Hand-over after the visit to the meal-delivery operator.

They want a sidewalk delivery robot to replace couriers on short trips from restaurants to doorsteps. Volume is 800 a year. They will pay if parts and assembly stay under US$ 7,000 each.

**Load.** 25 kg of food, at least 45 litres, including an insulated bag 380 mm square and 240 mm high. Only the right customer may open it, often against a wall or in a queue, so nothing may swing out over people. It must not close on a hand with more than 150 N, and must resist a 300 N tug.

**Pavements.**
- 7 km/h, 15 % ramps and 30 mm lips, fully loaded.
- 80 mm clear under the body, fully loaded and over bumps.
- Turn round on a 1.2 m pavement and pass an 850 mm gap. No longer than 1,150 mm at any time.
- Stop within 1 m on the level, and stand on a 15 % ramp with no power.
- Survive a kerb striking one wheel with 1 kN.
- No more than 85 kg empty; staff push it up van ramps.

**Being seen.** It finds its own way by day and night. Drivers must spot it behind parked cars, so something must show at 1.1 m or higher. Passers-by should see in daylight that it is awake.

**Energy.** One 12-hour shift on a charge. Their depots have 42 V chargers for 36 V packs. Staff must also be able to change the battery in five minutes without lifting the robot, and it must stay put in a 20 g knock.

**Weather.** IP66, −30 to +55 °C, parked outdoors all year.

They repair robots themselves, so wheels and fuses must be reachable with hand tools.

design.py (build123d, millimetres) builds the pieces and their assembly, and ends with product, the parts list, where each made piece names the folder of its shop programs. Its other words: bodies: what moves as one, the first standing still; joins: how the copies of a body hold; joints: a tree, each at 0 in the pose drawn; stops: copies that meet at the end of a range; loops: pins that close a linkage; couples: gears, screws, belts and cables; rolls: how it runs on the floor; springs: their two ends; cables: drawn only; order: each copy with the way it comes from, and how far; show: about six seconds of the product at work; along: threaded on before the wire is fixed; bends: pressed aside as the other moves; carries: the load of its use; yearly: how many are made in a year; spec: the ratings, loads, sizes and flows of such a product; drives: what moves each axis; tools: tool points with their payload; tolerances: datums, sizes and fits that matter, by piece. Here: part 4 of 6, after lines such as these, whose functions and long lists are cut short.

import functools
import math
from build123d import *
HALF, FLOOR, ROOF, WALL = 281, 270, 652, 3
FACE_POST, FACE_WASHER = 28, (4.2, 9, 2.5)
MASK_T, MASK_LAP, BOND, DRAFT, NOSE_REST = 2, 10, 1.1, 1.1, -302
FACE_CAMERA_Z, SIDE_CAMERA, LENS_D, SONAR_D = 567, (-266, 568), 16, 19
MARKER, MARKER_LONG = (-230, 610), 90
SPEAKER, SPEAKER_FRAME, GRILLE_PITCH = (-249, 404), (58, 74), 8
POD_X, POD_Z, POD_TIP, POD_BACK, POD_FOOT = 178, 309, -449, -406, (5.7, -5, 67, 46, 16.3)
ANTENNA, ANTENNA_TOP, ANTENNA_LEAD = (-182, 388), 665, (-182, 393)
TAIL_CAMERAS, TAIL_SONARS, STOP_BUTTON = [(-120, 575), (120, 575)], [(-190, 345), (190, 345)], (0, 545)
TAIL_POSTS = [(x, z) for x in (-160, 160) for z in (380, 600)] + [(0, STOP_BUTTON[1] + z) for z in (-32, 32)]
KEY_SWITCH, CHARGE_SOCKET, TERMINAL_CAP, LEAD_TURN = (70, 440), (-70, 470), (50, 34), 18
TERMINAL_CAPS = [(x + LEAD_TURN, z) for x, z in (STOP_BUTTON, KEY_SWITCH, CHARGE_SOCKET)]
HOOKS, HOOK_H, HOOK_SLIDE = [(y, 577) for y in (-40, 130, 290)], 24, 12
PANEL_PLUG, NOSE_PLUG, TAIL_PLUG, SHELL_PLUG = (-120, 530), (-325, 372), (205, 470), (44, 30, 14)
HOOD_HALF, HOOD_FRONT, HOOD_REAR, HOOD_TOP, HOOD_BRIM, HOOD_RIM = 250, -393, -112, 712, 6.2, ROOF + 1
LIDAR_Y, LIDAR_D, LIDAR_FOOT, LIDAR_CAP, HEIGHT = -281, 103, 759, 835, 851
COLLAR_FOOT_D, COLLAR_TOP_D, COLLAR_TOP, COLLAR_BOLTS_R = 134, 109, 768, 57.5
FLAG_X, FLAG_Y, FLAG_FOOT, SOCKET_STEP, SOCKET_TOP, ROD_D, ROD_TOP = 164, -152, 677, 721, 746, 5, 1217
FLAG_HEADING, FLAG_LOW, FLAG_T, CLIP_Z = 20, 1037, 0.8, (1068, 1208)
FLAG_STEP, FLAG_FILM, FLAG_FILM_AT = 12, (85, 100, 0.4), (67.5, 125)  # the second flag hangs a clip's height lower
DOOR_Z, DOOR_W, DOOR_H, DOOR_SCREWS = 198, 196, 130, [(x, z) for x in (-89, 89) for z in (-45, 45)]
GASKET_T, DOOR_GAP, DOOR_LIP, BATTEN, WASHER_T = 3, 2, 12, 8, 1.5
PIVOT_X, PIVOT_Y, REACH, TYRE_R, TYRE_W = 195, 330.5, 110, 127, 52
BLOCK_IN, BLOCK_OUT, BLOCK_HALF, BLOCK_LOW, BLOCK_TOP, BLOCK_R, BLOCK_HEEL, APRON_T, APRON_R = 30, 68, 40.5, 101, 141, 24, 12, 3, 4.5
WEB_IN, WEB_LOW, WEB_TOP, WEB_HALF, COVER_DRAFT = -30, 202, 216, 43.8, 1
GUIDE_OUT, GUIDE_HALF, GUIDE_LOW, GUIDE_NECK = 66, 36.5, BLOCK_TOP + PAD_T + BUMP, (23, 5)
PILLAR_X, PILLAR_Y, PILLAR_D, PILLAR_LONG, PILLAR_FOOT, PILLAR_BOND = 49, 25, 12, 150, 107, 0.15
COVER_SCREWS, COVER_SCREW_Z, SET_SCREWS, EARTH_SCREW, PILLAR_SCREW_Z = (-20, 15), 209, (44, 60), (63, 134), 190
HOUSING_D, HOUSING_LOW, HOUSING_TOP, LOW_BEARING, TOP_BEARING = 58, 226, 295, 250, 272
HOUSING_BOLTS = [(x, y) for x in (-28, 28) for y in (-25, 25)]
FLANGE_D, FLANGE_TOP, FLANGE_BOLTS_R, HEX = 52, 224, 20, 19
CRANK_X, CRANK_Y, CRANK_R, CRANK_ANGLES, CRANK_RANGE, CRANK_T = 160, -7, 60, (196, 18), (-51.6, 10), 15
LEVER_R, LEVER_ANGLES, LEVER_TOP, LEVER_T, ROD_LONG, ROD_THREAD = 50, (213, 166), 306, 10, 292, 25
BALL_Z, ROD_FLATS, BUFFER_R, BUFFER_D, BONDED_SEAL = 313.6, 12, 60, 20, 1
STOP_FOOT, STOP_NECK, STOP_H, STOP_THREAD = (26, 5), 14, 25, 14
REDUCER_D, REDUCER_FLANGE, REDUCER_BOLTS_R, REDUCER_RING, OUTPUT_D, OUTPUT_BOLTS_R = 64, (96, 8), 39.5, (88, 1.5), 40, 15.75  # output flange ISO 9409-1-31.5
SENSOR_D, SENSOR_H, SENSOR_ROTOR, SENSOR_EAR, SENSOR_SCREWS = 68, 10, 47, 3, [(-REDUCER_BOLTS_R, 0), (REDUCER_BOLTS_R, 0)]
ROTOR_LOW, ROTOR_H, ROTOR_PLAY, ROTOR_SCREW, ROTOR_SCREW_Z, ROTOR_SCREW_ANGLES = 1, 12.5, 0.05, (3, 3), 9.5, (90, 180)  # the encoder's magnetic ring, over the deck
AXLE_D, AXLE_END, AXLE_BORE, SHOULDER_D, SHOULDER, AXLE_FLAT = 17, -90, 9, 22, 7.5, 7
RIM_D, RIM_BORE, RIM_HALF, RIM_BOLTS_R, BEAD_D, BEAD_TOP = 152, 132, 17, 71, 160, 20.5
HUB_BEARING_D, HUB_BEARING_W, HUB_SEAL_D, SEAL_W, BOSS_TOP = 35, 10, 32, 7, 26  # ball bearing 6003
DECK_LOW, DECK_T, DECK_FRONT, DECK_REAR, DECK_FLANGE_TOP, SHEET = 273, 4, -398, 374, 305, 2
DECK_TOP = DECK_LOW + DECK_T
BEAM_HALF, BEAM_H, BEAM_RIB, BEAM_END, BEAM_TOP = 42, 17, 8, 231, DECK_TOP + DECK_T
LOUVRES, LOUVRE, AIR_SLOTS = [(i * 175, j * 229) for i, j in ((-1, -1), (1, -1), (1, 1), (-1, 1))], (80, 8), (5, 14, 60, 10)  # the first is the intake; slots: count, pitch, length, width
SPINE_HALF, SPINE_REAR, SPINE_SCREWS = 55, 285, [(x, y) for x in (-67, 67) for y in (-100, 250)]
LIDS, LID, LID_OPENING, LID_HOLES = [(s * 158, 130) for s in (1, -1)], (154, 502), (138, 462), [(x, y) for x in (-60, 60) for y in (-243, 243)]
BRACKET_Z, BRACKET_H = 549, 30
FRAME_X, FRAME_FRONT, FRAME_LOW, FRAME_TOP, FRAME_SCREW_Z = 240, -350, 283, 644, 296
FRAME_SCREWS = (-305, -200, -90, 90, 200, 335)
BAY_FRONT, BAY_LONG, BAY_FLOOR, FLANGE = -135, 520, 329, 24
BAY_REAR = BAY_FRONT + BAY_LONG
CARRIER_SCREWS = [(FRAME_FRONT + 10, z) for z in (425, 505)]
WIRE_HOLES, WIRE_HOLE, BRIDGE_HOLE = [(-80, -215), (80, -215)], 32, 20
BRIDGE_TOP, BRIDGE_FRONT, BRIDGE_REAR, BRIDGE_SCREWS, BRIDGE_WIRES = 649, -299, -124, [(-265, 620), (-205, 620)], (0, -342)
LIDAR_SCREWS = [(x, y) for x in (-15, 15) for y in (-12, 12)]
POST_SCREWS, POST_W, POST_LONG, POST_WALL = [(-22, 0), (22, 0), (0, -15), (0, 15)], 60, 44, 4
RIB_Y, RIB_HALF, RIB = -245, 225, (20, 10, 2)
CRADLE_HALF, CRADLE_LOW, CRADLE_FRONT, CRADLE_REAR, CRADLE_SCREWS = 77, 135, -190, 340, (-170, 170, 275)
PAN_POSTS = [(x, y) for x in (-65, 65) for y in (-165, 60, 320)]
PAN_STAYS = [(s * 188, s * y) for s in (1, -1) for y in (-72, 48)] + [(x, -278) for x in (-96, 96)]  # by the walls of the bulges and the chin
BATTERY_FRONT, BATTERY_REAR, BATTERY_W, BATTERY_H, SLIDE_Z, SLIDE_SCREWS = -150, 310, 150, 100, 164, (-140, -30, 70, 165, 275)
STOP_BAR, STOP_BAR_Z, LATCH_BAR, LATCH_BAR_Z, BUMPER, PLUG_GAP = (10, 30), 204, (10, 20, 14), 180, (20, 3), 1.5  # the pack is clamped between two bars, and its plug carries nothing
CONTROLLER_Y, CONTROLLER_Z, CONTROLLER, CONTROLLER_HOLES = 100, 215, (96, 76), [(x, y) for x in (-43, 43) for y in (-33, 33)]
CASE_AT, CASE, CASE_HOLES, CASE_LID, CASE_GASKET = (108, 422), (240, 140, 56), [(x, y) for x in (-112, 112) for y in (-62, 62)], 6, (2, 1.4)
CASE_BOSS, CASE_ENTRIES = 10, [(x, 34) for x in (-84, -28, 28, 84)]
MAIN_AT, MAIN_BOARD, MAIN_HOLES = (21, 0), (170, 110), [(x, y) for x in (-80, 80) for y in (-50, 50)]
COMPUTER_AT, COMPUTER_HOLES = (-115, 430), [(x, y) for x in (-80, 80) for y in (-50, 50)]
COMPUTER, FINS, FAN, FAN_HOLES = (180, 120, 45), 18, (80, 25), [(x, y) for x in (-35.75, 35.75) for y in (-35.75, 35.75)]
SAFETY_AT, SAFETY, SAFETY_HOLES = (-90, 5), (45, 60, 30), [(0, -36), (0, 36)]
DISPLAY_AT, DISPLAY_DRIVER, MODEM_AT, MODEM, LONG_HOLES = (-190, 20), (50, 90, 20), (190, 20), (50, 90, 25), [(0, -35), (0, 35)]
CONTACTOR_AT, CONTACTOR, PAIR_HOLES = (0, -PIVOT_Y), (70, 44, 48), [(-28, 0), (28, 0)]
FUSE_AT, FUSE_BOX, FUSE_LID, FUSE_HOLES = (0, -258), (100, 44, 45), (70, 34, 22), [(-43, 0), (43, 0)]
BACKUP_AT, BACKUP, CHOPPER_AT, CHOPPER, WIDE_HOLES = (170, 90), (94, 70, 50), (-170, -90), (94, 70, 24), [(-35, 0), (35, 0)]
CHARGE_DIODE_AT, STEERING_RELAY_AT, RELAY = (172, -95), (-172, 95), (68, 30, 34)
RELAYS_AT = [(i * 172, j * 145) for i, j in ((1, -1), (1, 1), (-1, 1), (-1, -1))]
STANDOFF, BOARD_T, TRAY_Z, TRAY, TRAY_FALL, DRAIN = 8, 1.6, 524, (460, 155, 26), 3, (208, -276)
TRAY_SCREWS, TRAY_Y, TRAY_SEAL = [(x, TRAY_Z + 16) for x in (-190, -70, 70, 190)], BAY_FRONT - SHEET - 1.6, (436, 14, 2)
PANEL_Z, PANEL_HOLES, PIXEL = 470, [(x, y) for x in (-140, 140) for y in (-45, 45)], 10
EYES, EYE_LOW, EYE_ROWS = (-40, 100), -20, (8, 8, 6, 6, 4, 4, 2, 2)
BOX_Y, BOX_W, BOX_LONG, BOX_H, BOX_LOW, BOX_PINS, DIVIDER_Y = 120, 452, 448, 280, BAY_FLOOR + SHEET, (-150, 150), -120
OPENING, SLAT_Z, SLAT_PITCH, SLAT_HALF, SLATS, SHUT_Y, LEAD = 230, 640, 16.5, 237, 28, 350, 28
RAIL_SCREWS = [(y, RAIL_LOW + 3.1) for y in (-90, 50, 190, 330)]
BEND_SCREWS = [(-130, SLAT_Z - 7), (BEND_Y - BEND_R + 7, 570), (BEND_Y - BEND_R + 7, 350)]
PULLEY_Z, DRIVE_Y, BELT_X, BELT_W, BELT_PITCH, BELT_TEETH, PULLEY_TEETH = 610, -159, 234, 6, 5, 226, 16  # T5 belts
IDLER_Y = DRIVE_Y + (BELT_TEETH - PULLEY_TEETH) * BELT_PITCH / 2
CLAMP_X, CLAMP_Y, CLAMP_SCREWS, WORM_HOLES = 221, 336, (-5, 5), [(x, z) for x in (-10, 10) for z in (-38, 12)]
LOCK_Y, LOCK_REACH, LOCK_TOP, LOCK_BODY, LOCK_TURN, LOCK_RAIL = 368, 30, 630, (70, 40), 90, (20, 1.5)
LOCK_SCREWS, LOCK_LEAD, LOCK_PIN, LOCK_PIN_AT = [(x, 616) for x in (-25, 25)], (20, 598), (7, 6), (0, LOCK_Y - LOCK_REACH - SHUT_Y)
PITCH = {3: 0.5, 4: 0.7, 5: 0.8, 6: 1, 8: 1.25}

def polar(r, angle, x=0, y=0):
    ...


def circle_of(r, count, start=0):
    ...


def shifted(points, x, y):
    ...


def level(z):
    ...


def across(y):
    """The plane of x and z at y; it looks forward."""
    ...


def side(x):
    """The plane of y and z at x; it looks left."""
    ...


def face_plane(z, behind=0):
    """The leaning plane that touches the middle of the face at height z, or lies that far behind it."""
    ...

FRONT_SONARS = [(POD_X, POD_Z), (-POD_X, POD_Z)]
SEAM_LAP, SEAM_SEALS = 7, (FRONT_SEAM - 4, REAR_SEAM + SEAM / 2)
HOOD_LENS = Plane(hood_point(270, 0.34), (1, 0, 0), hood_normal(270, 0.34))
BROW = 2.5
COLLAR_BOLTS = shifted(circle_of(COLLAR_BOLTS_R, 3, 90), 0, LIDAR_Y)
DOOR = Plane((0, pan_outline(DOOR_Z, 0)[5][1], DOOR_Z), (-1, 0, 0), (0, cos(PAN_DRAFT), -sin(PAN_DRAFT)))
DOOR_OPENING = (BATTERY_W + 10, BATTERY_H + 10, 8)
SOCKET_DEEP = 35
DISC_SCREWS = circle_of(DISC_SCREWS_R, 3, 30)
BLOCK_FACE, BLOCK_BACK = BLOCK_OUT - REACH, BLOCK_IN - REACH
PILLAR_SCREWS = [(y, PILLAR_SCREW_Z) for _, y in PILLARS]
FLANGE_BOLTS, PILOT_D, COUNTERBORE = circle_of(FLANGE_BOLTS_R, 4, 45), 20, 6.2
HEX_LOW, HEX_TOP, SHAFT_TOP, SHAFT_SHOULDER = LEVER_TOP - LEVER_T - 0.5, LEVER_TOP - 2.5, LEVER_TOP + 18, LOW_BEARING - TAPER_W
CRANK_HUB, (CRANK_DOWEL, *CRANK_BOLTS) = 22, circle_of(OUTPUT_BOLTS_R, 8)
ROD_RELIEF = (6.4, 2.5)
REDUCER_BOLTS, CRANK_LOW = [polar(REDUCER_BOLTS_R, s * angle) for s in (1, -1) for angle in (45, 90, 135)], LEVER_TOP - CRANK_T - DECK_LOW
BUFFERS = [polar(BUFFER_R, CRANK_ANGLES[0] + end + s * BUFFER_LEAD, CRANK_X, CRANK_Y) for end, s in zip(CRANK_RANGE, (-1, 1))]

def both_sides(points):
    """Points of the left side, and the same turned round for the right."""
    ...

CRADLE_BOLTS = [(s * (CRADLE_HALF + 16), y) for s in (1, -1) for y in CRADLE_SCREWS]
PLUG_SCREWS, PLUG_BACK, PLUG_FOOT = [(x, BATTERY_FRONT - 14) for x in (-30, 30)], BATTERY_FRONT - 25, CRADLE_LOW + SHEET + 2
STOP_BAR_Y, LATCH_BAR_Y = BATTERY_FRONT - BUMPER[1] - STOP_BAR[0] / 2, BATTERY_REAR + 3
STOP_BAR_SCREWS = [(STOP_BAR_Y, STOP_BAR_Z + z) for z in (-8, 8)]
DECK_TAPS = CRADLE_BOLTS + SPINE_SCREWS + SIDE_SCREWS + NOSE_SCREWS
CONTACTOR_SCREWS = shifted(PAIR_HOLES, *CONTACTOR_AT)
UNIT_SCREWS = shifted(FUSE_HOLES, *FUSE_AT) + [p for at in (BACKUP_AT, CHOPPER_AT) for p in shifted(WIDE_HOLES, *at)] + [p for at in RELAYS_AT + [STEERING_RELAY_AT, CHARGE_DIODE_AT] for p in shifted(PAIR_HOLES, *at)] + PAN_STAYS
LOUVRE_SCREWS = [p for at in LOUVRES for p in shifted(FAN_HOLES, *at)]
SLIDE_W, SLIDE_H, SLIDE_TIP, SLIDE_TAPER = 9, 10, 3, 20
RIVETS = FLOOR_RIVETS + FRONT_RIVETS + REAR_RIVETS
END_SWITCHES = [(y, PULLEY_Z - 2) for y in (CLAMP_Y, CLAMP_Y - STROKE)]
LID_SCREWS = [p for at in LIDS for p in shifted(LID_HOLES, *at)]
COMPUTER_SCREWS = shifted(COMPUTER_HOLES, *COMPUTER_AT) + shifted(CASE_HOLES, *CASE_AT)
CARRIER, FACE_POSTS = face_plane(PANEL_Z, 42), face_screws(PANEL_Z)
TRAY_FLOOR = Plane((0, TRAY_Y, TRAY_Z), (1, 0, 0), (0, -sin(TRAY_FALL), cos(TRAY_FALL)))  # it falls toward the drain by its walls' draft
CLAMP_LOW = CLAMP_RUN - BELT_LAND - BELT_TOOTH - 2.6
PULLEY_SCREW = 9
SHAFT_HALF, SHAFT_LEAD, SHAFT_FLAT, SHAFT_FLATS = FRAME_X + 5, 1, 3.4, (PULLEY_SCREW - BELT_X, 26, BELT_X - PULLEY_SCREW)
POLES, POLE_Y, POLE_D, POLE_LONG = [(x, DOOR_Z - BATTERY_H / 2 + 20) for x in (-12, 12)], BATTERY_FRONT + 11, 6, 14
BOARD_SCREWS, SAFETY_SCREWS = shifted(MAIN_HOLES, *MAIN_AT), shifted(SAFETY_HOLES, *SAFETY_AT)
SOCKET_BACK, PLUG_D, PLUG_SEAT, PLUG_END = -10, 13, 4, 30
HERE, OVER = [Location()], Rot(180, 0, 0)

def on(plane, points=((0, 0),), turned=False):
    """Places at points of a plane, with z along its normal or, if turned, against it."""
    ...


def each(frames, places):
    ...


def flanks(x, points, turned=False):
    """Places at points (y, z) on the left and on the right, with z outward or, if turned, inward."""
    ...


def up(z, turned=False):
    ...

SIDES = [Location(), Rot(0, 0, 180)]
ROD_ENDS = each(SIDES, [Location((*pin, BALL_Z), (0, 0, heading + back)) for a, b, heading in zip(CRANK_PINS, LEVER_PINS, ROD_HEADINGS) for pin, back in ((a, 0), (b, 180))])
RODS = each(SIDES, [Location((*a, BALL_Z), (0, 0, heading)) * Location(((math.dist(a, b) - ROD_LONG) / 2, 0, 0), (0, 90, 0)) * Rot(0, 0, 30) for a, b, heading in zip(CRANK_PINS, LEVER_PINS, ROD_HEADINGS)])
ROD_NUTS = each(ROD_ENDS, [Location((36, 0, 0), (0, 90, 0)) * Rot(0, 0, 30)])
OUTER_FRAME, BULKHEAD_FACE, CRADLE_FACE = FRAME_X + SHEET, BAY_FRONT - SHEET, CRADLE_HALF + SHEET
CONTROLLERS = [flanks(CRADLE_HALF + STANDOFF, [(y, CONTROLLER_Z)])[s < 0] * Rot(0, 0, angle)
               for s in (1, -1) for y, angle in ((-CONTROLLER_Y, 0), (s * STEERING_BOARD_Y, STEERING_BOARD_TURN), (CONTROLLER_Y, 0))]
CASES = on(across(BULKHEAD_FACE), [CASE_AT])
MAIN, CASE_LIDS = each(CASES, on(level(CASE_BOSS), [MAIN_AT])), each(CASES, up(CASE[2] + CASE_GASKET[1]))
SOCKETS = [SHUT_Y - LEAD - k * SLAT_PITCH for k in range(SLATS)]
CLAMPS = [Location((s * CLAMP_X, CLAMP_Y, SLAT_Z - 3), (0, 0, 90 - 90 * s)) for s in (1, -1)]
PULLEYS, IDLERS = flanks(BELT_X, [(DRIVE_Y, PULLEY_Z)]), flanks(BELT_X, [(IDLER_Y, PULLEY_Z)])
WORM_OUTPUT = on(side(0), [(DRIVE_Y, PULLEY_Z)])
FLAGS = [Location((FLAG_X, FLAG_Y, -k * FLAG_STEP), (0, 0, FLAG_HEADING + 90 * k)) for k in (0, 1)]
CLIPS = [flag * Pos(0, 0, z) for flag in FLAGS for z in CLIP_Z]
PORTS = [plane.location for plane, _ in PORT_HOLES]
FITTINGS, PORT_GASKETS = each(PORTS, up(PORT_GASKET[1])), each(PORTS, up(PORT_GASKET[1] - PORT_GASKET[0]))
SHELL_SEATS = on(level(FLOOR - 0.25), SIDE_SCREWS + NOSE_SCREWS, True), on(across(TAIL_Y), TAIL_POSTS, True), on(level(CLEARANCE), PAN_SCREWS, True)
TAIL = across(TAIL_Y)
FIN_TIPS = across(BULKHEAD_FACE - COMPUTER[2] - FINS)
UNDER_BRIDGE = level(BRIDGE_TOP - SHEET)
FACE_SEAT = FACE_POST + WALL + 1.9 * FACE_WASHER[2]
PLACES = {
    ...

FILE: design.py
    "Stop screw": on(level(DECK_LOW - BONDED_SEAL), both_sides(BUFFERS), True),
    "Stop seal": on(level(DECK_LOW), both_sides(BUFFERS), True),
    "Steering rod": RODS, "Rod end": ROD_ENDS[0::2], "Rod end ball": ROD_ENDS[0::2],
    "Rod nut": ROD_NUTS[0::2],
    "Left-hand rod end": ROD_ENDS[1::2],
    "Left-hand rod end ball": ROD_ENDS[1::2],
    "Left-hand rod nut": ROD_NUTS[1::2],
    "Ball washer": each(ROD_ENDS, up(LEVER_TOP - BALL_Z)),
    "Ball screw": each(ROD_ENDS, up(6)),
    # Frame
    "Deck": HERE, "Cradle": HERE, "Bay floor": HERE, "Front bulkhead": HERE, "Rear bulkhead": HERE, "Lidar bridge": HERE,
    "Drain tray": on(TRAY_FLOOR),
    "Axle beam": on(level(DECK_TOP), [(0, -PIVOT_Y), (0, PIVOT_Y)]),
    "Floor beam": HERE,
    "Floor beam screw": on(level(DECK_TOP + SHEET), SPINE_SCREWS),
    "Floor lid": on(level(BAY_FLOOR), LIDS),
    "Lid nut": on(level(BAY_FLOOR - SHEET), LID_SCREWS, True),
    "Lid screw": on(level(BOX_LOW), LID_SCREWS),
    "Bridge rib": [Pos(0, RIB_Y, BRIDGE_TOP + RIB[1] / 2)],
    "Side frame": [Pos(FRAME_X, 0, 0), Pos(-OUTER_FRAME, 0, 0)],
    "Face carrier": on(CARRIER),
    "Cradle screw": on(level(DECK_LOW - SHEET), CRADLE_BOLTS, True),
    "Frame screw": flanks(OUTER_FRAME, [(y, FRAME_SCREW_Z) for y in FRAME_SCREWS]),
    "Frame rivet": flanks(OUTER_FRAME, RIVETS),
    "Carrier nut": flanks(FRAME_X, CARRIER_SCREWS, True),
    "Carrier screw": flanks(OUTER_FRAME + SHEET, CARRIER_SCREWS),
    "Tray screw": on(across(BAY_FRONT), TRAY_SCREWS, True),
    "Tray seal": on(across(BULKHEAD_FACE), [(0, TRAY_SCREWS[0][1])]),
    "Tray washer": on(across(TRAY_Y - SHEET), TRAY_SCREWS),
    "Tray nut": on(across(TRAY_Y - SHEET - WASHER_T), TRAY_SCREWS),
    "Drain pipe": [Pos(*DRAIN, FLOOR)],
    "Grommet": on(level(DECK_TOP), WIRE_HOLES),
    "Bridge grommet": on(level(BRIDGE_TOP), [BRIDGE_WIRES]),
    "Bridge nut": flanks(FRAME_X, BRIDGE_SCREWS, True),
    "Bridge screw": flanks(OUTER_FRAME + SHEET, BRIDGE_SCREWS),
    "Cargo box": [Pos(0, BOX_Y, BOX_LOW)],
    "Divider": on(across(BOX_Y + DIVIDER_Y), [(0, BOX_LOW)]),
    "Box pin nut": on(level(BAY_FLOOR - 2 * SHEET), [(0, BOX_Y + y) for y in BOX_PINS], True),
    "Box pin washer": on(level(BAY_FLOOR), [(0, BOX_Y + y) for y in BOX_PINS]),
    "Box pin": on(level(BAY_FLOOR + 1.6), [(0, BOX_Y + y) for y in BOX_PINS]),
    # Shutter
    "Leading bar": [Pos(0, SHUT_Y, SLAT_Z)],
    "Slat": [Pos(0, y, SLAT_Z) for y in SOCKETS],
    "Slat seal": [Pos(0, y, SLAT_Z) for y in SOCKETS],
    "Left guide": HERE, "Right guide": HERE, "Left guide bend": HERE, "Right guide bend": HERE, "Closing seal": HERE, "Wiper": HERE,
    "Guide screw": flanks(OUTER_FRAME, RAIL_SCREWS + BEND_SCREWS),
    "Belt clamp": CLAMPS,
    "Belt clamp insert": each(CLAMPS, on(Plane.XY, [(0, y) for y in CLAMP_SCREWS])),
    "Belt clamp screw": each(CLAMPS, on(level(6), [(0, y) for y in CLAMP_SCREWS])),
    "Switch magnet": each(CLAMPS[:1], on(level(CLAMP_LOW), [(BELT_X - CLAMP_X - 1.5, 0)], True)),
    "End switch": on(side(FRAME_X), END_SWITCHES, True),
    "Belt": [at for s in (1, -1) for at in on(side(s * BELT_X), [(DRIVE_Y, PULLEY_Z)])],
    "Pulley": PULLEYS, "Idler": IDLERS, "Idler race": IDLERS,
    "Shaft set screw": [at * Pos(0, -SHAFT_FLAT - 5, z) * Rot(90, 0, 0) for at, z in zip(PULLEYS + WORM_OUTPUT, (-PULLEY_SCREW, -PULLEY_SCREW, 26))],
    "Idler screw": flanks(OUTER_FRAME, [(IDLER_Y, PULLEY_Z)]),
    "Idler nut": flanks(BELT_X - 5, [(IDLER_Y, PULLEY_Z)], True),
    "Cross shaft": [Pos(0, DRIVE_Y, PULLEY_Z)],
    "Shaft bush": flanks(FRAME_X, [(DRIVE_Y, PULLEY_Z)], True),
    "Shutter motor": [Pos(0, DRIVE_Y, PULLEY_Z)],
    "Shutter output": WORM_OUTPUT,
    "Shutter motor screw": on(across(BAY_FRONT), shifted(WORM_HOLES, 0, PULLEY_Z), True),
    "Lock": [Pos(0, LOCK_Y, LOCK_TOP)],
    "Lock hook": [Pos(0, LOCK_Y, LOCK_TOP)],
    "Lock rail": HERE,
    "Lock screw": on(across(BAY_REAR + SHEET + LOCK_RAIL[1]), LOCK_SCREWS, True),
    "Lock pin": on(level(SLAT_Z - 4), shifted([LOCK_PIN_AT], 0, SHUT_Y), True),
    "Lock pin washer": on(level(SLAT_Z - 3), shifted([LOCK_PIN_AT], 0, SHUT_Y), True),
    # Electrics
    "Battery": HERE, "Battery plug": HERE,
    "Battery plug pin": on(across(POLE_Y), POLES, True),
    "Battery slide": [Location(), Pos(SLIDE_W - 2 * CRADLE_HALF, 0, 0)],
    "Slide screw": flanks(CRADLE_FACE, [(y, SLIDE_Z) for y in SLIDE_SCREWS]),
    "Plug screw": on(level(PLUG_FOOT), PLUG_SCREWS, True),
    "Plug bush": on(level(CRADLE_LOW + SHEET), PLUG_SCREWS),
    "Battery stop": HERE,
    "Battery stop screw": flanks(CRADLE_FACE, STOP_BAR_SCREWS),
    "Battery bumper": on(across(BATTERY_FRONT - BUMPER[1]), [(x, STOP_BAR_Z) for x in (-52, 52)]),
    "Battery latch": on(across(LATCH_BAR_Y), [(0, LATCH_BAR_Z)], True),
    "Thumb screw": on(across(BATTERY_REAR + 16), [(0, LATCH_BAR_Z)], True),
    "Motor controller": CONTROLLERS,
    "Controller standoff": each(CONTROLLERS, on(level(-STANDOFF), CONTROLLER_HOLES)),
    "Controller screw": each(CONTROLLERS, on(level(BOARD_T), CONTROLLER_HOLES)),
    "Main board": MAIN,
    "Main board screw": each(MAIN, on(level(BOARD_T), MAIN_HOLES)),
    "Control case": CASES,
    "Case lid": CASE_LIDS,
    "Case gasket": CASE_LIDS,
    "Case screw": each(CASE_LIDS, on(level(CASE_LID), CASE_HOLES)),
    "Case grommet": each(CASES, on(across(-CASE[1] / 2), CASE_ENTRIES)),
    "Safety relay screw": each(CASES, on(level(CASE_BOSS + WALL), SAFETY_SCREWS)),
    "Computer": on(across(BULKHEAD_FACE), [COMPUTER_AT]),
    "Modem": on(CARRIER.offset(-SHEET), [MODEM_AT], True),
    "Modem screw": on(CARRIER, shifted(LONG_HOLES, *MODEM_AT)),
    "Safety relay": each(CASES, on(level(CASE_BOSS), [SAFETY_AT])),
    "Computer screw": on(across(BAY_FRONT), COMPUTER_SCREWS, True),
    "Fan": on(FIN_TIPS, [COMPUTER_AT]) + on(level(DECK_TOP + FAN[1]), LOUVRES[:1], True),
    "Fan screw": on(FIN_TIPS.offset(FAN[1]), shifted(FAN_HOLES, *COMPUTER_AT)) + on(level(DECK_TOP + FAN[1]), LOUVRE_SCREWS[:4]),
    "Louvre": on(level(DECK_LOW), LOUVRES, True),
    "Louvre screw": on(level(DECK_TOP), LOUVRE_SCREWS[4:]),
    "Contactor": on(level(DECK_LOW), [CONTACTOR_AT], True),
    "Fuse box": on(level(DECK_LOW), [FUSE_AT], True),
    "Backup battery": on(level(DECK_LOW), [BACKUP_AT], True),
    "Brake chopper": on(level(DECK_LOW), [CHOPPER_AT], True),
    "Brake relay": on(level(DECK_LOW), RELAYS_AT, True),
    "Steering relay": on(level(DECK_LOW), [STEERING_RELAY_AT], True),
    "Charge diode": on(level(DECK_LOW), [CHARGE_DIODE_AT], True),
    "Deck washer": on(level(BEAM_TOP), CONTACTOR_SCREWS) + on(level(DECK_TOP), UNIT_SCREWS),
    "Contactor screw": on(level(BEAM_TOP + WASHER_T), CONTACTOR_SCREWS),
    "Unit screw": on(level(DECK_TOP + WASHER_T), UNIT_SCREWS),
    "Display driver": on(CARRIER.offset(-SHEET), [DISPLAY_AT], True),
    "Display driver screw": on(CARRIER, shifted(LONG_HOLES, *DISPLAY_AT)),
    "Shell connector": on(side(OUTER_FRAME), [PANEL_PLUG]) + on(side(-OUTER_FRAME), [PANEL_PLUG], True) + flanks(OUTER_FRAME, [NOSE_PLUG])[1:] + [Plane((TAIL_PLUG[0], BAY_REAR + SHEET, TAIL_PLUG[1]), (-1, 0, 0), (0, 1, 0)).location],
    "Key switch": on(TAIL, [KEY_SWITCH], True),
    "Charge socket": on(TAIL, [CHARGE_SOCKET], True),
    "Tail fitting nut": on(TAIL.offset(WALL), [KEY_SWITCH, CHARGE_SOCKET]),
    "Terminal cap": on(across(BAY_REAR + SHEET), TERMINAL_CAPS, True),
    "Pixel panel": on(CARRIER),
    "Eye": on(CARRIER.offset(28), [(x, EYE_LOW) for x in EYES]),
    "Pixel panel screw": on(CARRIER.offset(-SHEET), PANEL_HOLES, True),
    "Face camera": on(face_plane(FACE_CAMERA_Z, -BOND)),
    "Bezel tape": on(face_plane(FACE_CAMERA_Z)),
    "Camera": on(HOOD_LENS.offset(BROW)) + flanks(HALF, [SIDE_CAMERA]) + on(TAIL, TAIL_CAMERAS, True),
    "Sonar": on(across(POD_TIP), FRONT_SONARS) + on(TAIL, TAIL_SONARS, True),
    "Marker lamp": flanks(HALF, [MARKER]),
    "Speaker": flanks(HALF - WALL, [SPEAKER], True),
    "Antenna": [Pos(*ANTENNA, ANTENNA_TOP - 2)],
    "Stop button": on(TAIL, [STOP_BUTTON], True),
    "Stop button head": on(TAIL, [STOP_BUTTON], True),
    "Stop button nut": on(TAIL.offset(WALL), [STOP_BUTTON]),
    "Lidar": [Pos(0, LIDAR_Y, LIDAR_FOOT)],
    "Lidar cap": [Pos(0, LIDAR_Y, LIDAR_CAP)],
    "Lidar post": [Pos(0, LIDAR_Y, BRIDGE_TOP)],
    "Lidar screw": on(level(LIDAR_FOOT - POST_WALL), shifted(LIDAR_SCREWS, 0, LIDAR_Y), True),
    "Lidar post screw": on(UNDER_BRIDGE, shifted(POST_SCREWS, 0, LIDAR_Y), True),
    # Skin
    "Nose": HERE, "Window": HERE, "Face mask": HERE, "Window tape": HERE, "Tail": HERE, "Left panel": HERE, "Right panel": HERE, "Hood": HERE, "Left pod": HERE, "Right pod": HERE, "Antenna pod": HERE, "Belly pan": HERE,
    "Skirt": SIDES,
    "Seam seal": [Location((0, y, 0), (0, 0, turned)) for y in SEAM_SEALS for turned in (0, 180)],
    "Nose bracket": [Location((0, 0, BRACKET_Z), (0, turned, 0)) for turned in (0, 180)],
    "Panel hook": [Location((0, y, z), (0, turned, 0)) for turned in (0, 180) for y, z in HOOKS],
    "Window bead": HERE,
    "Face nut": on(CARRIER.offset(-SHEET), FACE_POSTS, True),
    "Face post": on(CARRIER, FACE_POSTS),
    "Face washer": on(CARRIER.offset(FACE_POST), FACE_POSTS) + on(CARRIER.offset(FACE_SEAT - FACE_WASHER[2]), FACE_POSTS),
    "Face screw": on(CARRIER.offset(FACE_SEAT), FACE_POSTS),
    "Panel washer": SHELL_SEATS[0], "Tail washer": SHELL_SEATS[1], "Pan washer": SHELL_SEATS[2],
    "Panel screw": each(SHELL_SEATS[0], up(WASHER_T)),
    "Tail nut": on(across(BAY_REAR), TAIL_POSTS),
    "Tail post": on(across(BAY_REAR + SHEET), TAIL_POSTS, True),
    "Tail screw": each(SHELL_SEATS[1], up(WASHER_T)),
    "Collar": [Pos(0, LIDAR_Y, HOOD_TOP)],
    "Collar seal": [Pos(0, LIDAR_Y, COLLAR_TOP - 6.5)],
    "Hood seal": HERE,
    "Hood nut": on(level(HOOD_TOP), COLLAR_BOLTS),
    "Hood post": on(level(HOOD_TOP - WALL), COLLAR_BOLTS, True),
    "Hood screw": on(UNDER_BRIDGE, COLLAR_BOLTS, True),
    "Pan nut": on(level(CRADLE_LOW + SHEET), PAN_POSTS),
    "Pan post": on(level(CRADLE_LOW), PAN_POSTS, True),
    "Pan stay": on(level(DECK_LOW), PAN_STAYS, True),
    "Pan screw": each(SHELL_SEATS[2], up(WASHER_T)),
    "Pan seal": HERE,
    "Wheel connector": FITTINGS[:4], "Wheel plug": FITTINGS[:4], "Vent": FITTINGS[4:],
    "Connector nut": each(PORTS[:4], up(-WALL, True)),
    "Connector gasket": PORT_GASKETS[:4],
    "Vent nut": each(PORTS[4:], up(-WALL, True)),
    "Vent gasket": PORT_GASKETS[4:],
    "Door batten": on(DOOR.offset(-WALL), [(0, DOOR_OPENING[1] / 2 + 1 + BATTEN / 2)]),
    "Battery door": on(DOOR.offset(DOOR_GAP)),
    "Door gasket": on(DOOR.offset(DOOR_GAP - GASKET_T)),
    "Battery pad": on(DOOR.offset(DOOR_GAP), [(0, LATCH_BAR_Z - DOOR_Z)]),
    "Door nut": on(DOOR, DOOR_SCREWS),
    "Door screw": on(DOOR.offset(DOOR_GAP + SHEET), DOOR_SCREWS),
    "Flag socket": [Pos(FLAG_X, FLAG_Y, BRIDGE_TOP)],
    "Flag socket screw": on(UNDER_BRIDGE, [(FLAG_X, FLAG_Y)], True),
    "Flag rod": [Pos(FLAG_X, FLAG_Y, SOCKET_TOP - SOCKET_DEEP)],
    "Flag": each(FLAGS, on(across(FLAG_T / 2), [(0, FLAG_LOW)])),
    "Flag film": each(FLAGS, on(across(-FLAG_T / 2), shifted([FLAG_FILM_AT], 0, FLAG_LOW)) + on(across(FLAG_T / 2), shifted([FLAG_FILM_AT], 0, FLAG_LOW), True)),
    "Flag clip": CLIPS,
    "Flag screw": each(CLIPS, on(across(-FLAG_T / 2 - 1.5), [(11, 0)])),
    "Flag nut": each(CLIPS, on(across(FLAG_T / 2 + 1.5), [(11, 0)], True)),
}


def placed(name, piece):
    return [place * piece for place in PLACES[name]]


# ---------------------------------------------------------------- Pieces

WHITE, GREY, BLACK, BLACK_PAINT, SILVER, SMOKED = "#f1f1f3 plastic", "#55585c plastic", "#161618 plastic", "#161618 paint", "#c3c9d1 anodised", "#101010 clear"


def thread(d, start, end, pitch=None, male=False):
    return {"male": male, "d": d, "pitch": pitch or PITCH[d], "from": list(start), "to": list(end)}


def female(d, points, start, end, pitch=None):
    return [thread(d, (x, y, start), (x, y, end), pitch) for x, y in points]


def male(d, pitch, start, end):
    return [thread(d, (0, 0, start), (0, 0, end), pitch, True)]


def post_threads(long):
    return male(4, PITCH[4], 0, -8) + female(4, [(0, 0)], long, long - 10)


def made(folder, material, finish, **more):
    return {"folder": folder, "material": material, "finish": finish, **more}


def bought(what, material, finish, grams, **more):
    return {"bought": what, "material": material, "finish": finish, "grams": grams, **more}


DECK_THREADS = female(4, DECK_TAPS, DECK_LOW, DECK_TOP)
DECK_THREADS += [thread(4, (s * FRAME_X, y, FRAME_SCREW_Z), (s * (FRAME_X - DECK_T), y, FRAME_SCREW_Z)) for s in (-1, 1) for y in FRAME_SCREWS]

# Every screw that goes into metal, and every plain nut, goes in with medium thread lock, which also seals the deck's threads; those that come out for service
# (shell, door, wheel discs) have a nylon patch. The boards are varnished after test.
# Metal is bonded to the shell with polyurethane, which gives as they warm
PIECES = {
    # Skin
    "Nose": made("nose", "ASA", WHITE),
    "Tail": made("tail", "ASA", WHITE),
    "Left panel": made("left_panel", "ASA", WHITE),
    "Right panel": made("right_panel", "ASA", WHITE),
    "Hood": made("hood", "ASA", WHITE),
    "Left pod": made("left_pod", "ASA", WHITE),
    "Right pod": made("right_pod", "ASA", WHITE),
    "Antenna pod": made("antenna_pod", "ASA", WHITE),
    "Skirt": made("skirt", "ASA", WHITE),
    "Window": made("window", "PC", SMOKED),
    "Face mask": made("face_mask", "ABS", "#0b0b0c plastic"),
    "Window tape": bought("double-sided acrylic foam tape 19 x 1.1, 1300 long", "foam", "black foam", 19),
    "Collar": made("collar", "ASA", "#8d908a plastic"),
    "Belly pan": made("belly_pan", "ASA", GREY),
    "Battery door": made("battery_door", "aluminium 5052-H32", "#55585c paint"),
    "Door gasket": made("door_gasket", "foam", "black foam"),
    "Battery pad": made("battery_pad", "foam", "black foam"),
    "Flag": made("flag", "PC", "#d01712 plastic"),
    "Flag film": bought("yellow retroreflective film 85 x 100 x 0.4, self-adhesive", "PC", "#e8b400 plastic", 4),
    "Flag socket": made("flag_socket", "aluminium 6061-T6", "#f1f1f3 paint", threads=female(5, [(0, 0)], 0, 16)),
    "Flag rod": bought("pultruded glass fibre rod 5 x 506", "glass fibre", BLACK, 19),
    "Flag clip": bought("nylon P-clip 5 mm, 10 wide, M3, black", "PA6", BLACK, 1),
    "Flag screw": {"bought": "ISO7380 M3x8", "finish": "stainless steel"},
    "Flag nut": {"bought": "ISO10511 M3", "finish": "stainless steel"},
    "Flag socket screw": {"bought": "ISO7380 M5x16"},
    "Panel screw": {"bought": "ISO7380 M4x10", "finish": "stainless steel"},
    "Panel washer": bought("sealing washer M4, 12 x 1.5, stainless steel faced with EPDM", "stainless steel", "stainless steel", 0.9),
    "Nose bracket": made("nose_bracket", "aluminium 5052-H32", "aluminium"),
    "Panel hook": made("panel_hook", "aluminium 5052-H32", "aluminium"),
    "Window bead": bought("square rubber cord 4 x 4, 1280 long, epdm", "rubber EPDM", "#161618 rubber", 23),
    "Face nut": {"bought": "CLINCH M4"},
    "Face post": bought("brass spacer post M4 x 28, stud 8, thread 10 deep", "brass", "nickel", 9, threads=post_threads(FACE_POST)),
    "Face washer": bought("rubber washer M4, 9 x 2.5, epdm", "rubber EPDM", "black rubber", 0.15),
    "Face screw": {"bought": "ISO7380 M4x16", "finish": "black zinc flake"},
    "Seam seal": bought("self-adhesive EPDM strip 14 x 2, 420 long", "rubber EPDM", "#d9dadb rubber", 12),
    "Pan seal": bought("self-adhesive closed-cell EPDM foam tape 12 x 10, soft, 2300 long", "foam", "black foam", 35),
    "Hood seal": bought("self-adhesive closed-cell EPDM foam tape 4 x 2.5, soft, 1000 long", "foam", "#d9dadb rubber", 2),
    "Collar seal": bought("self-adhesive closed-cell EPDM foam tape 4 x 3, soft, 330 long", "foam", "black foam", 0.7),
    "Door batten": made("door_batten", "aluminium 6063-T6", "aluminium"),
    "Tail nut": {"bought": "CLINCH M4"},
    "Tail post": bought("brass spacer post M4 x 30, stud 8, thread 10 deep", "brass", "nickel", 10, threads=post_threads(30)),
    "Tail screw": {"bought": "ISO7380 M4x12", "finish": "stainless steel"},
    "Tail washer": bought("sealing washer M4, 12 x 1.5, stainless steel faced with EPDM", "stainless steel", "stainless steel", 0.9),
    "Hood nut": {"bought": "ISO4032 M4"},
    "Hood post": bought("brass spacer post M4 x 60, stud 8, thread 10 deep", "brass", "nickel", 20, threads=post_threads(60)),
    "Hood screw": {"bought": "ISO7380 M4x10"},
    "Pan nut": {"bought": "CLINCH M4"},
    "Pan post": bought("brass spacer post M4 x 20, stud 8, thread 10 deep", "brass", "nickel", 7, threads=post_threads(20)),
    "Pan screw": {"bought": "ISO7380 M4x12", "finish": "stainless steel"},
    "Pan washer": bought("sealing washer M4, 12 x 1.5, stainless steel faced with EPDM", "stainless steel", "stainless steel", 0.9),
    "Wheel connector": bought("sealed panel socket M16 x 1.5 with locking ring, keyed, 3 power poles 25 A and 8 signal poles, IP67", "PA6", BLACK, 14, threads=male(16, 1.5, 0, SOCKET_BACK)),
    "Wheel plug": bought("overmoulded hub motor plug 13 mm, keyed, 3 power poles 25 A and 8 signal poles, IP67, on a 6 mm high-flex PUR lead of 3 x 1 and 8 x 0.08 mm2 in FEP", "PA6", BLACK, 8),
    "Connector nut": bought("hex lock nut M16x1.5", "brass", "nickel", 2.6, threads=female(16, [(0, 0)], 0, 2.8, 1.5)),
    "Connector gasket": bought("flat sealing ring 16 x 21 x 1.5, epdm", "rubber EPDM", "black rubber", 0.3),
    "Vent": bought("membrane vent M12 x 1.5, IP68", "PA6", BLACK, 3, threads=male(12, 1.5, 0, -9)),
    "Vent nut": bought("hex lock nut M12x1.5", "brass", "nickel", 2, threads=female(12, [(0, 0)], 0, 2.8, 1.5)),
    "Vent gasket": bought("flat sealing ring 12 x 17 x 1.5, epdm", "rubber EPDM", "black rubber", 0.2),
    "Door nut": bought("closed-end rivet nut M4 for plastics, grip 3, with a spacer head 2 high", "steel", "zinc steel", 1.5, threads=female(4, [(0, 0)], -2, -10)),
    "Door screw": {"bought": "ISO7380 M4x12", "finish": "stainless steel"},
    # Wheels
    "Tyre": bought("solid honeycomb tyre 10 x 2.125", "rubber", "#1d1e20 rubber", 1150),
    "Rim": made("rim", "aluminium 6061-T6", BLACK_PAINT, threads=[t for s in (-1, 1) for t in female(4, circle_of(RIM_BOLTS_R, 6), s * RIM_HALF, s * (RIM_HALF - 10))]),
    "Motor cover": made("motor_cover", "aluminium A380", BLACK_PAINT, threads=female(3, DISC_SCREWS, BOSS_TOP, BOSS_TOP - 6.5)),
    "Wheel disc": made("wheel_disc", "ASA", BLACK),
    "Axle": made("axle", "steel C45", "zinc steel", threads=male(16, 1.5, AXLE_END, BLOCK_BACK + 1)),
    "Axle sleeve": made("axle_sleeve", "stainless steel 303", "stainless steel"),
    "Hall board": made("hall_board", "FR4", "green"),
    "Hall latch": bought("bipolar Hall latch DRV5013, flat TO-92", "epoxy", BLACK, 0.1),
    "Stator": bought("frameless outer-rotor motor 132 x 22, 27 slots, 30 magnets, 36 V 350 W, 8 N m at 8 A, 20 N m at 20 A peak", "electrical steel and copper", "copper", 1450),
    "Magnet ring": bought("frameless outer-rotor motor 132 x 22, 27 slots, 30 magnets, 36 V 350 W, 8 N m at 8 A, 20 N m at 20 A peak", "steel and NdFeB", "nickel", 400),
    "Encoder reader": bought("magnetic encoder read head, 4096 lines, 5 V", "PA6", BLACK, 4),
    "Encoder ring": bought("magnetic encoder ring 41 x 70 x 1.5", "steel", "blackened steel", 20),
    "Stator key": bought("parallel key DIN6885 A 5 x 5 x 10, steel C45", "steel C45", "steel", 2),
    "Hub bearing inner ring": {"bought": "BEARING 6003"},
    "Hub bearing outer ring": {"bought": "BEARING 6003"},
    "Hub seal": bought("rotary shaft seal 22 x 32 x 7, type AS, nbr", "rubber NBR", "black rubber", 6),
    "Hub end cap": bought("end cover seal 32 x 7, nbr", "rubber NBR", "black rubber", 7),
    "Cover O-ring": {"bought": "ORING 129x1.5"},
    "Motor cover screw": {"bought": "ISO7380 M4x12", "finish": "blackened steel"},
    "Disc screw": {"bought": "ISO10642 M3x8", "finish": "blackened steel"},
    "Lead seal": bought("moulded-on strain relief sleeve for a 9 mm bore and a 6 mm lead, 32 long, epdm", "rubber EPDM", "black rubber", 1.4),
    "Axle nut": {"bought": "ISO4035 M16x1.5", "finish": "blackened steel"},
    "Axle set screw": {"bought": "ISO4026 M8x16", "finish": "blackened steel"},
    "Earth screw": {"bought": "ISO7380 M4x5", "finish": "stainless steel"},
    # Arms and pivots
    "Wheel carrier": made("wheel_carrier", "aluminium 6061-T6", BLACK_PAINT, threads=female(8, [(x, 0) for x in SET_SCREWS], BLOCK_LOW, TYRE_R - AXLE_D / 2)),
    "Knuckle": made("knuckle", "aluminium 6061-T6", BLACK_PAINT, threads=[thread(4, (x, s * WEB_HALF, COVER_SCREW_Z), (x, s * (WEB_HALF - 9), COVER_SCREW_Z)) for x in COVER_SCREWS for s in (-1, 1)]
                    + [thread(6, (GUIDE_OUT, y, z), (PILLAR_X + PILLAR_D / 2, y, z)) for y, z in PILLAR_SCREWS]),
    "Arm cover": made("arm_cover", "ASA", BLACK),
    "Stop pad": made("stop_pad", "rubber NBR", "#e0761c rubber"),
    "Spring": made("spring", "spring steel", "#e0761c paint"),
    "Pivot shaft": made("pivot_shaft", "steel C45", "zinc steel", threads=male(16, 1.5, SHAFT_TOP, LEVER_TOP) + female(6, FLANGE_BOLTS, WEB_TOP, FLANGE_TOP)),

    "Pivot housing": made("pivot_housing", "aluminium 6061-T6", BLACK_PAINT, threads=female(6, HOUSING_BOLTS, BEAM_TOP, HOUSING_TOP)),
    "Pivot spacer": made("pivot_spacer", "stainless steel 303", "stainless steel"),
    "Pivot sleeve": made("pivot_sleeve", "stainless steel 303", "stainless steel"),
    "Pillar": bought("hardened and ground stainless shaft 12 f7 x 150, chamfered", "stainless steel 420", "ground steel", 131),
    "Pillar screw": {"bought": "ISO4026 M6x10", "finish": "blackened steel"},
    "Pillar bush": bought("wrapped composite bush 12 x 14 x 10, bronze with PTFE lining", "phosphor bronze", "bronze", 3),
    "Pillar scraper": bought("rod wiper 12 x 18 x 4, press-in, nbr", "rubber NBR", "black rubber", 1),
    "Knuckle screw": {"bought": "ISO4762 M6x16"},
    "Arm cover screw": {"bought": "ISO7380 M4x10", "finish": "blackened steel"},
    "Pivot bearing cup": bought("taper roller bearing 32005, 25 x 47 x 15", "bearing steel 100Cr6", "ground steel", 36),
    "Pivot bearing cone": bought("taper roller bearing 32005, 25 x 47 x 15", "bearing steel 100Cr6", "ground steel", 74),
    "Pivot seal": bought("rotary shaft seal 30 x 47 x 7, type AS, nbr", "rubber NBR", "black rubber", 16),
    "Housing screw": {"bought": "ISO7380 M6x20", "finish": "blackened steel"},
    "Pivot nut": bought("nylon-insert lock nut DIN 985 M16 x 1.5", "steel", "zinc steel", 31, threads=female(16, [(0, 0)], 0, 16, 1.5)),
    # Steering
    "Inner rod lever": made("inner_rod_lever", "structural steel S355", "zinc steel", threads=female(8, [polar(LEVER_R, LEVER_ANGLES[0])], 0, LEVER_T)),
    "Outer rod lever": made("outer_rod_lever", "structural steel S355", "zinc steel", threads=female(8, [polar(LEVER_R, LEVER_ANGLES[1])], 0, LEVER_T)),
    "Crank": made("crank", "structural steel S355", "zinc steel", threads=female(8, [polar(CRANK_R, a) for a in CRANK_ANGLES], 0, CRANK_T)),
    "Steering rod": made("steering_rod", "aluminium 6061-T6", "aluminium", threads=male(8, 1.25, 0, ROD_THREAD - ROD_RELIEF[1]) + male(8, 1.25, ROD_LONG, ROD_LONG - ROD_THREAD + ROD_RELIEF[1])),
    "Steering motor": bought("brushless gear motor 36 V 200 W with Hall sensors, 28 N m; 64 mm planetary gearbox 50:1 for 60 N m lasting and 180 N m in a shock, output flange on taper roller bearings, IP66", "steel", "black paint", 1750,
                             threads=female(5, REDUCER_BOLTS, 0, -7) + female(4, SENSOR_SCREWS, 0, -7)),
    "Steering output": bought("brushless gear motor 36 V 200 W with Hall sensors, 28 N m; 64 mm planetary gearbox 50:1 for 60 N m lasting and 180 N m in a shock, output flange on taper roller bearings, IP66", "steel", "steel", 330,
                              threads=female(5, CRANK_BOLTS, CRANK_LOW, CRANK_LOW - 11)),
    "Steering motor screw": {"bought": "ISO7380 M5x10"},
    "Steering O-ring": {"bought": "ORING 88x1.5"},
    "Steering encoder": bought("through-shaft absolute magnetic encoder, bore 40, 14 bit PWM, 5 V, IP67", "PA6-GF30", BLACK, 30),
    "Steering encoder rotor": bought("magnetic ring of the bearingless encoder, on a set-screw hub, bore 40", "steel", "steel", 45,
                                     threads=[thread(ROTOR_SCREW[0], *[(*polar(d / 2, angle), ROTOR_SCREW_Z) for d in (SENSOR_ROTOR, OUTPUT_D)]) for angle in ROTOR_SCREW_ANGLES]),
    "Encoder set screw": {"bought": "ISO4026 M3x3"},
    "Steering encoder screw": {"bought": "ISO7380 M4x12"},
    "Crank dowel": bought("hardened diamond locating pin, shank 5 p6 x 10, head 4.97 x 6", "stainless steel 420", "ground steel", 2),
    "Crank screw": {"bought": "ISO4762 M5x25"},
    "Steering stop": made("steering_stop", "steel C45", "zinc steel", threads=female(8, [(0, 0)], 0, STOP_THREAD)),
    "Steering buffer": bought("rubber sleeve 13.5 x 20 x 20, 80 Shore A", "rubber NBR", "black rubber", 4),
    "Stop screw": {"bought": "ISO7380 M8x16"},
    "Stop seal": bought("bonded seal M8, 8.7 x 14 x 1, nitrile, 400 bar", "steel", "zinc steel", 0.6),
    "Rod end": bought("rod end ISO 12240-4, female M8, bore 8", "zinc steel", "zinc steel", 32.7, threads=[thread(8, (36, 0, 0), (20, 0, 0))]),
    "Rod end ball": bought("rod end ISO 12240-4, female M8, bore 8", "bearing steel", "chrome", 10.3),
    "Rod nut": {"bought": "ISO4035 M8"},
    "Left-hand rod end": bought("rod end ISO 12240-4, female M8 left-hand, bore 8", "zinc steel", "zinc steel", 32.7, threads=[thread(8, (36, 0, 0), (20, 0, 0))]),
    "Left-hand rod end ball": bought("rod end ISO 12240-4, female M8 left-hand, bore 8", "bearing steel", "chrome", 10.3),
    "Left-hand rod nut": bought("thin hexagon nut DIN 439 M8, left-hand thread", "steel", "zinc steel", 3, threads=female(8, [(0, 0)], 0, 4)),
    "Ball washer": {"bought": "ISO7089 M8"},
    "Ball screw": {"bought": "ISO7380 M8x25"},
    # Frame
    "Deck": made("deck", "aluminium 5052-H32", "aluminium", threads=DECK_THREADS),
    "Axle beam": made("axle_beam", "aluminium 6061-T6", "aluminium"),
    "Floor beam": made("floor_beam", "aluminium 5052-H32", "aluminium"),
    "Cradle": made("cradle", "aluminium 5052-H32", "aluminium"),
    "Side frame": made("side_frame", "aluminium 5052-H32", "aluminium"),
    "Bay floor": made("bay_floor", "aluminium 5052-H32", "aluminium"),
    "Floor lid": made("floor_lid", "aluminium 5052-H32", "aluminium"),
    "Front bulkhead": made("front_bulkhead", "aluminium 5052-H32", "aluminium"),
    "Rear bulkhead": made("rear_bulkhead", "aluminium 5052-H32", "aluminium"),
    "Face carrier": made("face_carrier", "aluminium 5052-H32", "aluminium"),
    "Drain tray": made("drain_tray", "ABS", BLACK),
    "Lidar bridge": made("lidar_bridge", "aluminium 5052-H32", "aluminium"),
    "Lidar post": made("lidar_post", "aluminium 6063-T6", "aluminium", threads=female(4, POST_SCREWS, 0, POST_WALL)),
    "Bridge rib": made("bridge_rib", "aluminium 6063-T6", "aluminium"),
    "Cargo box": made("cargo_box", "HDPE", "#d9dadb plastic"),
    "Divider": made("divider", "PP", "#d9dadb plastic"),
    "Cradle screw": {"bought": "ISO7380 M4x8"},
    "Frame screw": {"bought": "ISO7380 M4x8"},
    "Floor beam screw": {"bought": "ISO7380 M4x8"},
    "Bridge screw": {"bought": "ISO7380 M4x8"},
    "Frame rivet": {"bought": "RIVET 4x4"},
    "Carrier nut": {"bought": "ISO10511 M4", "finish": "stainless steel"},
    "Carrier screw": {"bought": "ISO7380 M4x12"},
    "Tray seal": bought("self-adhesive EPDM strip 14 x 2, 436 long", "rubber EPDM", "#d9dadb rubber", 13),
    "Tray screw": {"bought": "ISO7380 M4x16", "finish": "stainless steel"},
    "Tray washer": bought("sealing washer M4, 12 x 1.5, stainless steel faced with EPDM", "stainless steel", "stainless steel", 0.9),
    "Tray nut": {"bought": "ISO10511 M4", "finish": "stainless steel"},
    "Bridge nut": {"bought": "CLINCH M4"},
    "Box pin nut": {"bought": "CLINCH M6"},
    "Box pin washer": {"bought": "ISO7089 M6"},
    "Box pin": {"bought": "ISO4762 M6x10"},
    "Lid nut": {"bought": "CLINCH M4"},
    "Lid screw": {"bought": "ISO7380 M4x8", "finish": "stainless steel"},
    "Drain pipe": bought("PVC pipe 10 x 1, 249 long", "PVC", "grey plastic", 10),
    "Bridge grommet": bought("rubber grommet for a 20 mm hole, 20 x 15, 2 mm panel", "rubber", "black rubber", 2),
    "Grommet": bought("membrane grommet for a 32 mm hole, 4 mm panel, for 6 leads of 2 to 6 mm, IP66", "rubber EPDM", "black rubber", 6),
    # Shutter
    "Slat": made("slat", "aluminium 6063-T6", SILVER),
    "Slat seal": bought("closed-cell EPDM sponge cord 3 mm with a slip-coated skin, soft, 474 long", "foam", "#9a9fa6 rubber", 1.7),
    "Leading bar": made("leading_bar", "aluminium 6063-T6", SILVER, threads=female(5, [LOCK_PIN_AT], -3, 3)),
    "Left guide": made("left_guide", "acetal (POM)", BLACK),
    "Right guide": made("right_guide", "acetal (POM)", BLACK),
    "Left guide bend": made("left_guide_bend", "acetal (POM)", BLACK),
    "Right guide bend": made("right_guide_bend", "acetal (POM)", BLACK),
    "Battery slide": made("battery_slide", "acetal (POM)", BLACK),
    "Belt clamp": made("belt_clamp", "PA6-GF30", BLACK),
    "Closing seal": made("closing_seal", "TPE", BLACK),
    "Wiper": made("wiper", "TPE", BLACK),
    "Cross shaft": made("cross_shaft", "stainless steel 304", "stainless steel"),
    "Guide screw": {"bought": "TAPPING 2.9x9.5"},
    "Belt clamp screw": {"bought": "ISO10642 M3x10", "finish": "zinc steel"},
    "Belt clamp insert": {"bought": "INSERT M3x4"},
    "Switch magnet": {"bought": "MAGNET 6x3"},
    "End switch": bought("Hall proximity switch 5 to 24 V, 20 x 8 x 7", "PA6", BLACK, 5),
    "Belt": bought("timing belt T5, 6 wide, endless, 1130 long, 226 teeth", "rubber", "black rubber", 17, flexible=True),
    "Pulley": bought("timing pulley T5, 16 teeth, 6 mm belt, bore 8", "aluminium", "aluminium", 15, threads=[thread(4, (0, -9, -PULLEY_SCREW), (0, -4, -PULLEY_SCREW))]),
    "Idler": bought("toothed idler T5, 16 teeth, 6 mm belt, on a ball bearing, bore 5", "aluminium", "aluminium", 11),
    "Idler race": bought("toothed idler T5, 16 teeth, 6 mm belt, on a ball bearing, bore 5", "steel", "steel", 4),
    "Idler screw": {"bought": "ISO7380 M5x20"},
    "Idler nut": {"bought": "ISO7040 M5"},
    "Shaft set screw": {"bought": "ISO4026 M4x5"},
    "Shaft bush": bought("flanged plain bush 8 x 10 x 5.5, flange 15, plastic", "PA6", "dark grey plastic", 0.4),
    "Shutter motor": bought("sealed worm gear motor 12 V 20 W, 115 rpm, 0.8 N m, self-locking, hollow shaft 8, IP66", "zinc", "zinc steel", 360, threads=[thread(4, (x, BULKHEAD_FACE - DRIVE_Y, z), (x, BULKHEAD_FACE - DRIVE_Y - 8, z)) for x, z in WORM_HOLES]),
    "Shutter output": bought("sealed worm gear motor 12 V 20 W, 115 rpm, 0.8 N m, self-locking, hollow shaft 8, IP66", "steel", "steel", 40, threads=[thread(4, (0, -9, 26), (0, -4, 26))]),
    "Shutter motor screw": {"bought": "ISO7380 M4x8"},
    "Lock": bought("sealed motor lock 12 V 4 W, quarter-turn steel hook for 1000 N, self-locking, with position switch, IP67", "PA6-GF30", BLACK, 130, threads=[thread(4, (x, BAY_REAR - LOCK_Y, z - LOCK_TOP), (x, BAY_REAR - LOCK_Y - 9, z - LOCK_TOP)) for x, z in LOCK_SCREWS]),
    "Lock hook": bought("sealed motor lock 12 V 4 W, quarter-turn steel hook for 1000 N, self-locking, with position switch, IP67", "stainless steel", "stainless steel", 40),
    "Lock rail": made("lock_rail", "aluminium 6063-T6", "aluminium"),
    "Lock screw": {"bought": "ISO7380 M4x10"},
    "Lock pin": bought("pan head shoulder screw DIN 923 M5, shoulder 7 x 6", "stainless steel", "stainless steel", 5, threads=male(5, PITCH[5], 0, -7)),
    "Lock pin washer": {"bought": "ISO7089 M5"},
    # Electrics
    "Motor controller": made("motor_controller", "FR4", "green"),
    "Main board": made("main_board", "FR4", "green"),
    "Controller standoff": {"bought": "STANDOFF M3x8"},
    "Controller screw": {"bought": "ISO7380 M3x8"},
    "Main board screw": {"bought": "ISO7380 M3x8"},
    "Control case": bought("polycarbonate enclosure 240 x 140 x 56 with blind brass inserts and 32 mm knock-outs, IP66", "PC", "grey plastic", 310,
                           threads=female(4, CASE_HOLES, 0, 9) + female(4, CASE_HOLES, CASE[2], CASE[2] - 11) + female(3, BOARD_SCREWS, CASE_BOSS, CASE_BOSS - 8) + female(4, SAFETY_SCREWS, CASE_BOSS, CASE_BOSS - 8)),
    "Case lid": bought("polycarbonate lid of the enclosure 240 x 140", "PC", "grey plastic", 130),
    "Case gasket": bought("closed-cell EPDM foam gasket 2 thick, of the enclosure 240 x 140", "foam", "black foam", 1.5),
    "Case screw": {"bought": "ISO7380 M4x16", "finish": "stainless steel"},
    "Case grommet": bought("membrane grommet for a 32 mm hole, 3 mm panel, for 6 leads of 2 to 6 mm, IP66", "rubber EPDM", "black rubber", 6),
    "Safety relay screw": {"bought": "ISO7380 M4x10"},
    "Battery": bought("lithium-ion battery pack 36 V 33 Ah, 60 A, cells for 70 C, with protection board, thermistor and 60 W heater, CAN, a soft-starting output that an enable pin switches, and a steel thrust plate", "lithium cells in PC-ABS V0", "dark grey plastic", 8000),
    "Battery plug": bought("floating blind-mate battery plug with guide horns, 2 poles 60 A and 4 signal pins", "PA6-GF30", BLACK, 70, threads=female(4, PLUG_SCREWS, PLUG_FOOT, PLUG_FOOT + 10)),
    "Battery plug pin": bought("floating blind-mate battery plug with guide horns, 2 poles 60 A and 4 signal pins", "brass", "brass", 3),
    "Slide screw": {"bought": "TAPPING 2.9x9.5"},
    "Plug screw": bought("shoulder screw 5 x 6, M4, 12.9", "alloy steel 12.9", "blackened steel", 3.4, threads=male(4, PITCH[4], 0, -8)),
    "Plug bush": bought("rubber grommet for an 8 mm hole, bore 5, 2 mm panel", "rubber EPDM", "black rubber", 0.5),
    "Battery stop": made("battery_stop", "aluminium 6061-T6", "aluminium", threads=[thread(5, (s * CRADLE_HALF, y, z), (s * (CRADLE_HALF - 12), y, z)) for s in (-1, 1) for y, z in STOP_BAR_SCREWS]),
    "Battery stop screw": {"bought": "ISO7380 M5x12"},
    "Battery bumper": {"bought": "FOOT 20x3"},
    "Battery latch": made("battery_latch", "structural steel S355", "zinc steel", threads=female(6, [(0, 0)], 0, LATCH_BAR[0])),
    "Thumb screw": bought("knurled thumb screw M6 x 16, with collar, head 24 x 15", "steel", "zinc steel", 28, threads=male(6, PITCH[6], 0, -16)),
    "Computer": bought("embedded GPU computer 24 to 48 V 40 W, sealed finned case, -30 to 70 C, with powered camera, fan, Ethernet and USB ports, CAN and audio", "aluminium", "black anodised", 1400, threads=female(4, COMPUTER_HOLES, 0, 9) + female(4, FAN_HOLES, COMPUTER[2] + FINS, COMPUTER[2] + FINS - 12)),
    "Modem": bought("LTE and Wi-Fi modem with satellite receiver and inertial unit, 12 V 4 W, IP67", "aluminium", "aluminium", 170, threads=female(4, LONG_HOLES, 0, 9)),
    "Modem screw": {"bought": "ISO7380 M4x8"},
    "Computer screw": {"bought": "ISO7380 M4x8"},
    "Contactor": bought("sealed DC contactor 100 A 48 V with precharge and an auxiliary contact, coil 36 V 2 W with diode", "PA6-GF30", BLACK, 190, threads=female(4, PAIR_HOLES, 0, 9)),
    "Fuse box": bought("sealed through-panel fuse box 58 V with gasket and negative bus: main fuse 60 A, one fuse 30 A, seven 15 A, one 10 A, two 5 A", "PA6-GF30", BLACK, 190, threads=female(4, FUSE_HOLES, 0, 9)),
    "Backup battery": bought("DC standby supply 36 V, 30 A: lithium-ion 2 Ah for 70 C with protection board, thermistor, heater and its own charger, changeover under 28 V with no feed back, enable and ready pins",
                             "lithium cells in PC-ABS V0", "dark grey plastic", 600, threads=female(4, WIDE_HOLES, 0, 9)),
    "Brake chopper": bought("shunt regulator 44 V with resistor, 150 W on a metal plate, 900 W peak", "aluminium", "aluminium", 240, threads=female(4, WIDE_HOLES, 0, 9)),
    "Brake relay": bought("sealed power relay, 2 NC contacts 30 A, coil 36 V 1 W with diode", "PBT", BLACK, 80, threads=female(4, PAIR_HOLES, 0, 9)),
    "Steering relay": bought("sealed power relay with precharge, 1 NO contact 40 A 48 V, coil 36 V 1 W with diode", "PBT", BLACK, 80, threads=female(4, PAIR_HOLES, 0, 9)),
    "Charge diode": bought("potted ideal diode module 60 V 20 A", "aluminium", "black anodised", 70, threads=female(4, PAIR_HOLES, 0, 9)),
    "Safety relay": bought("two-channel safety relay 24 to 48 V 2 W, with instant contacts 6 A and two contacts that open after 2 s", "PA6", "yellow plastic", 110),
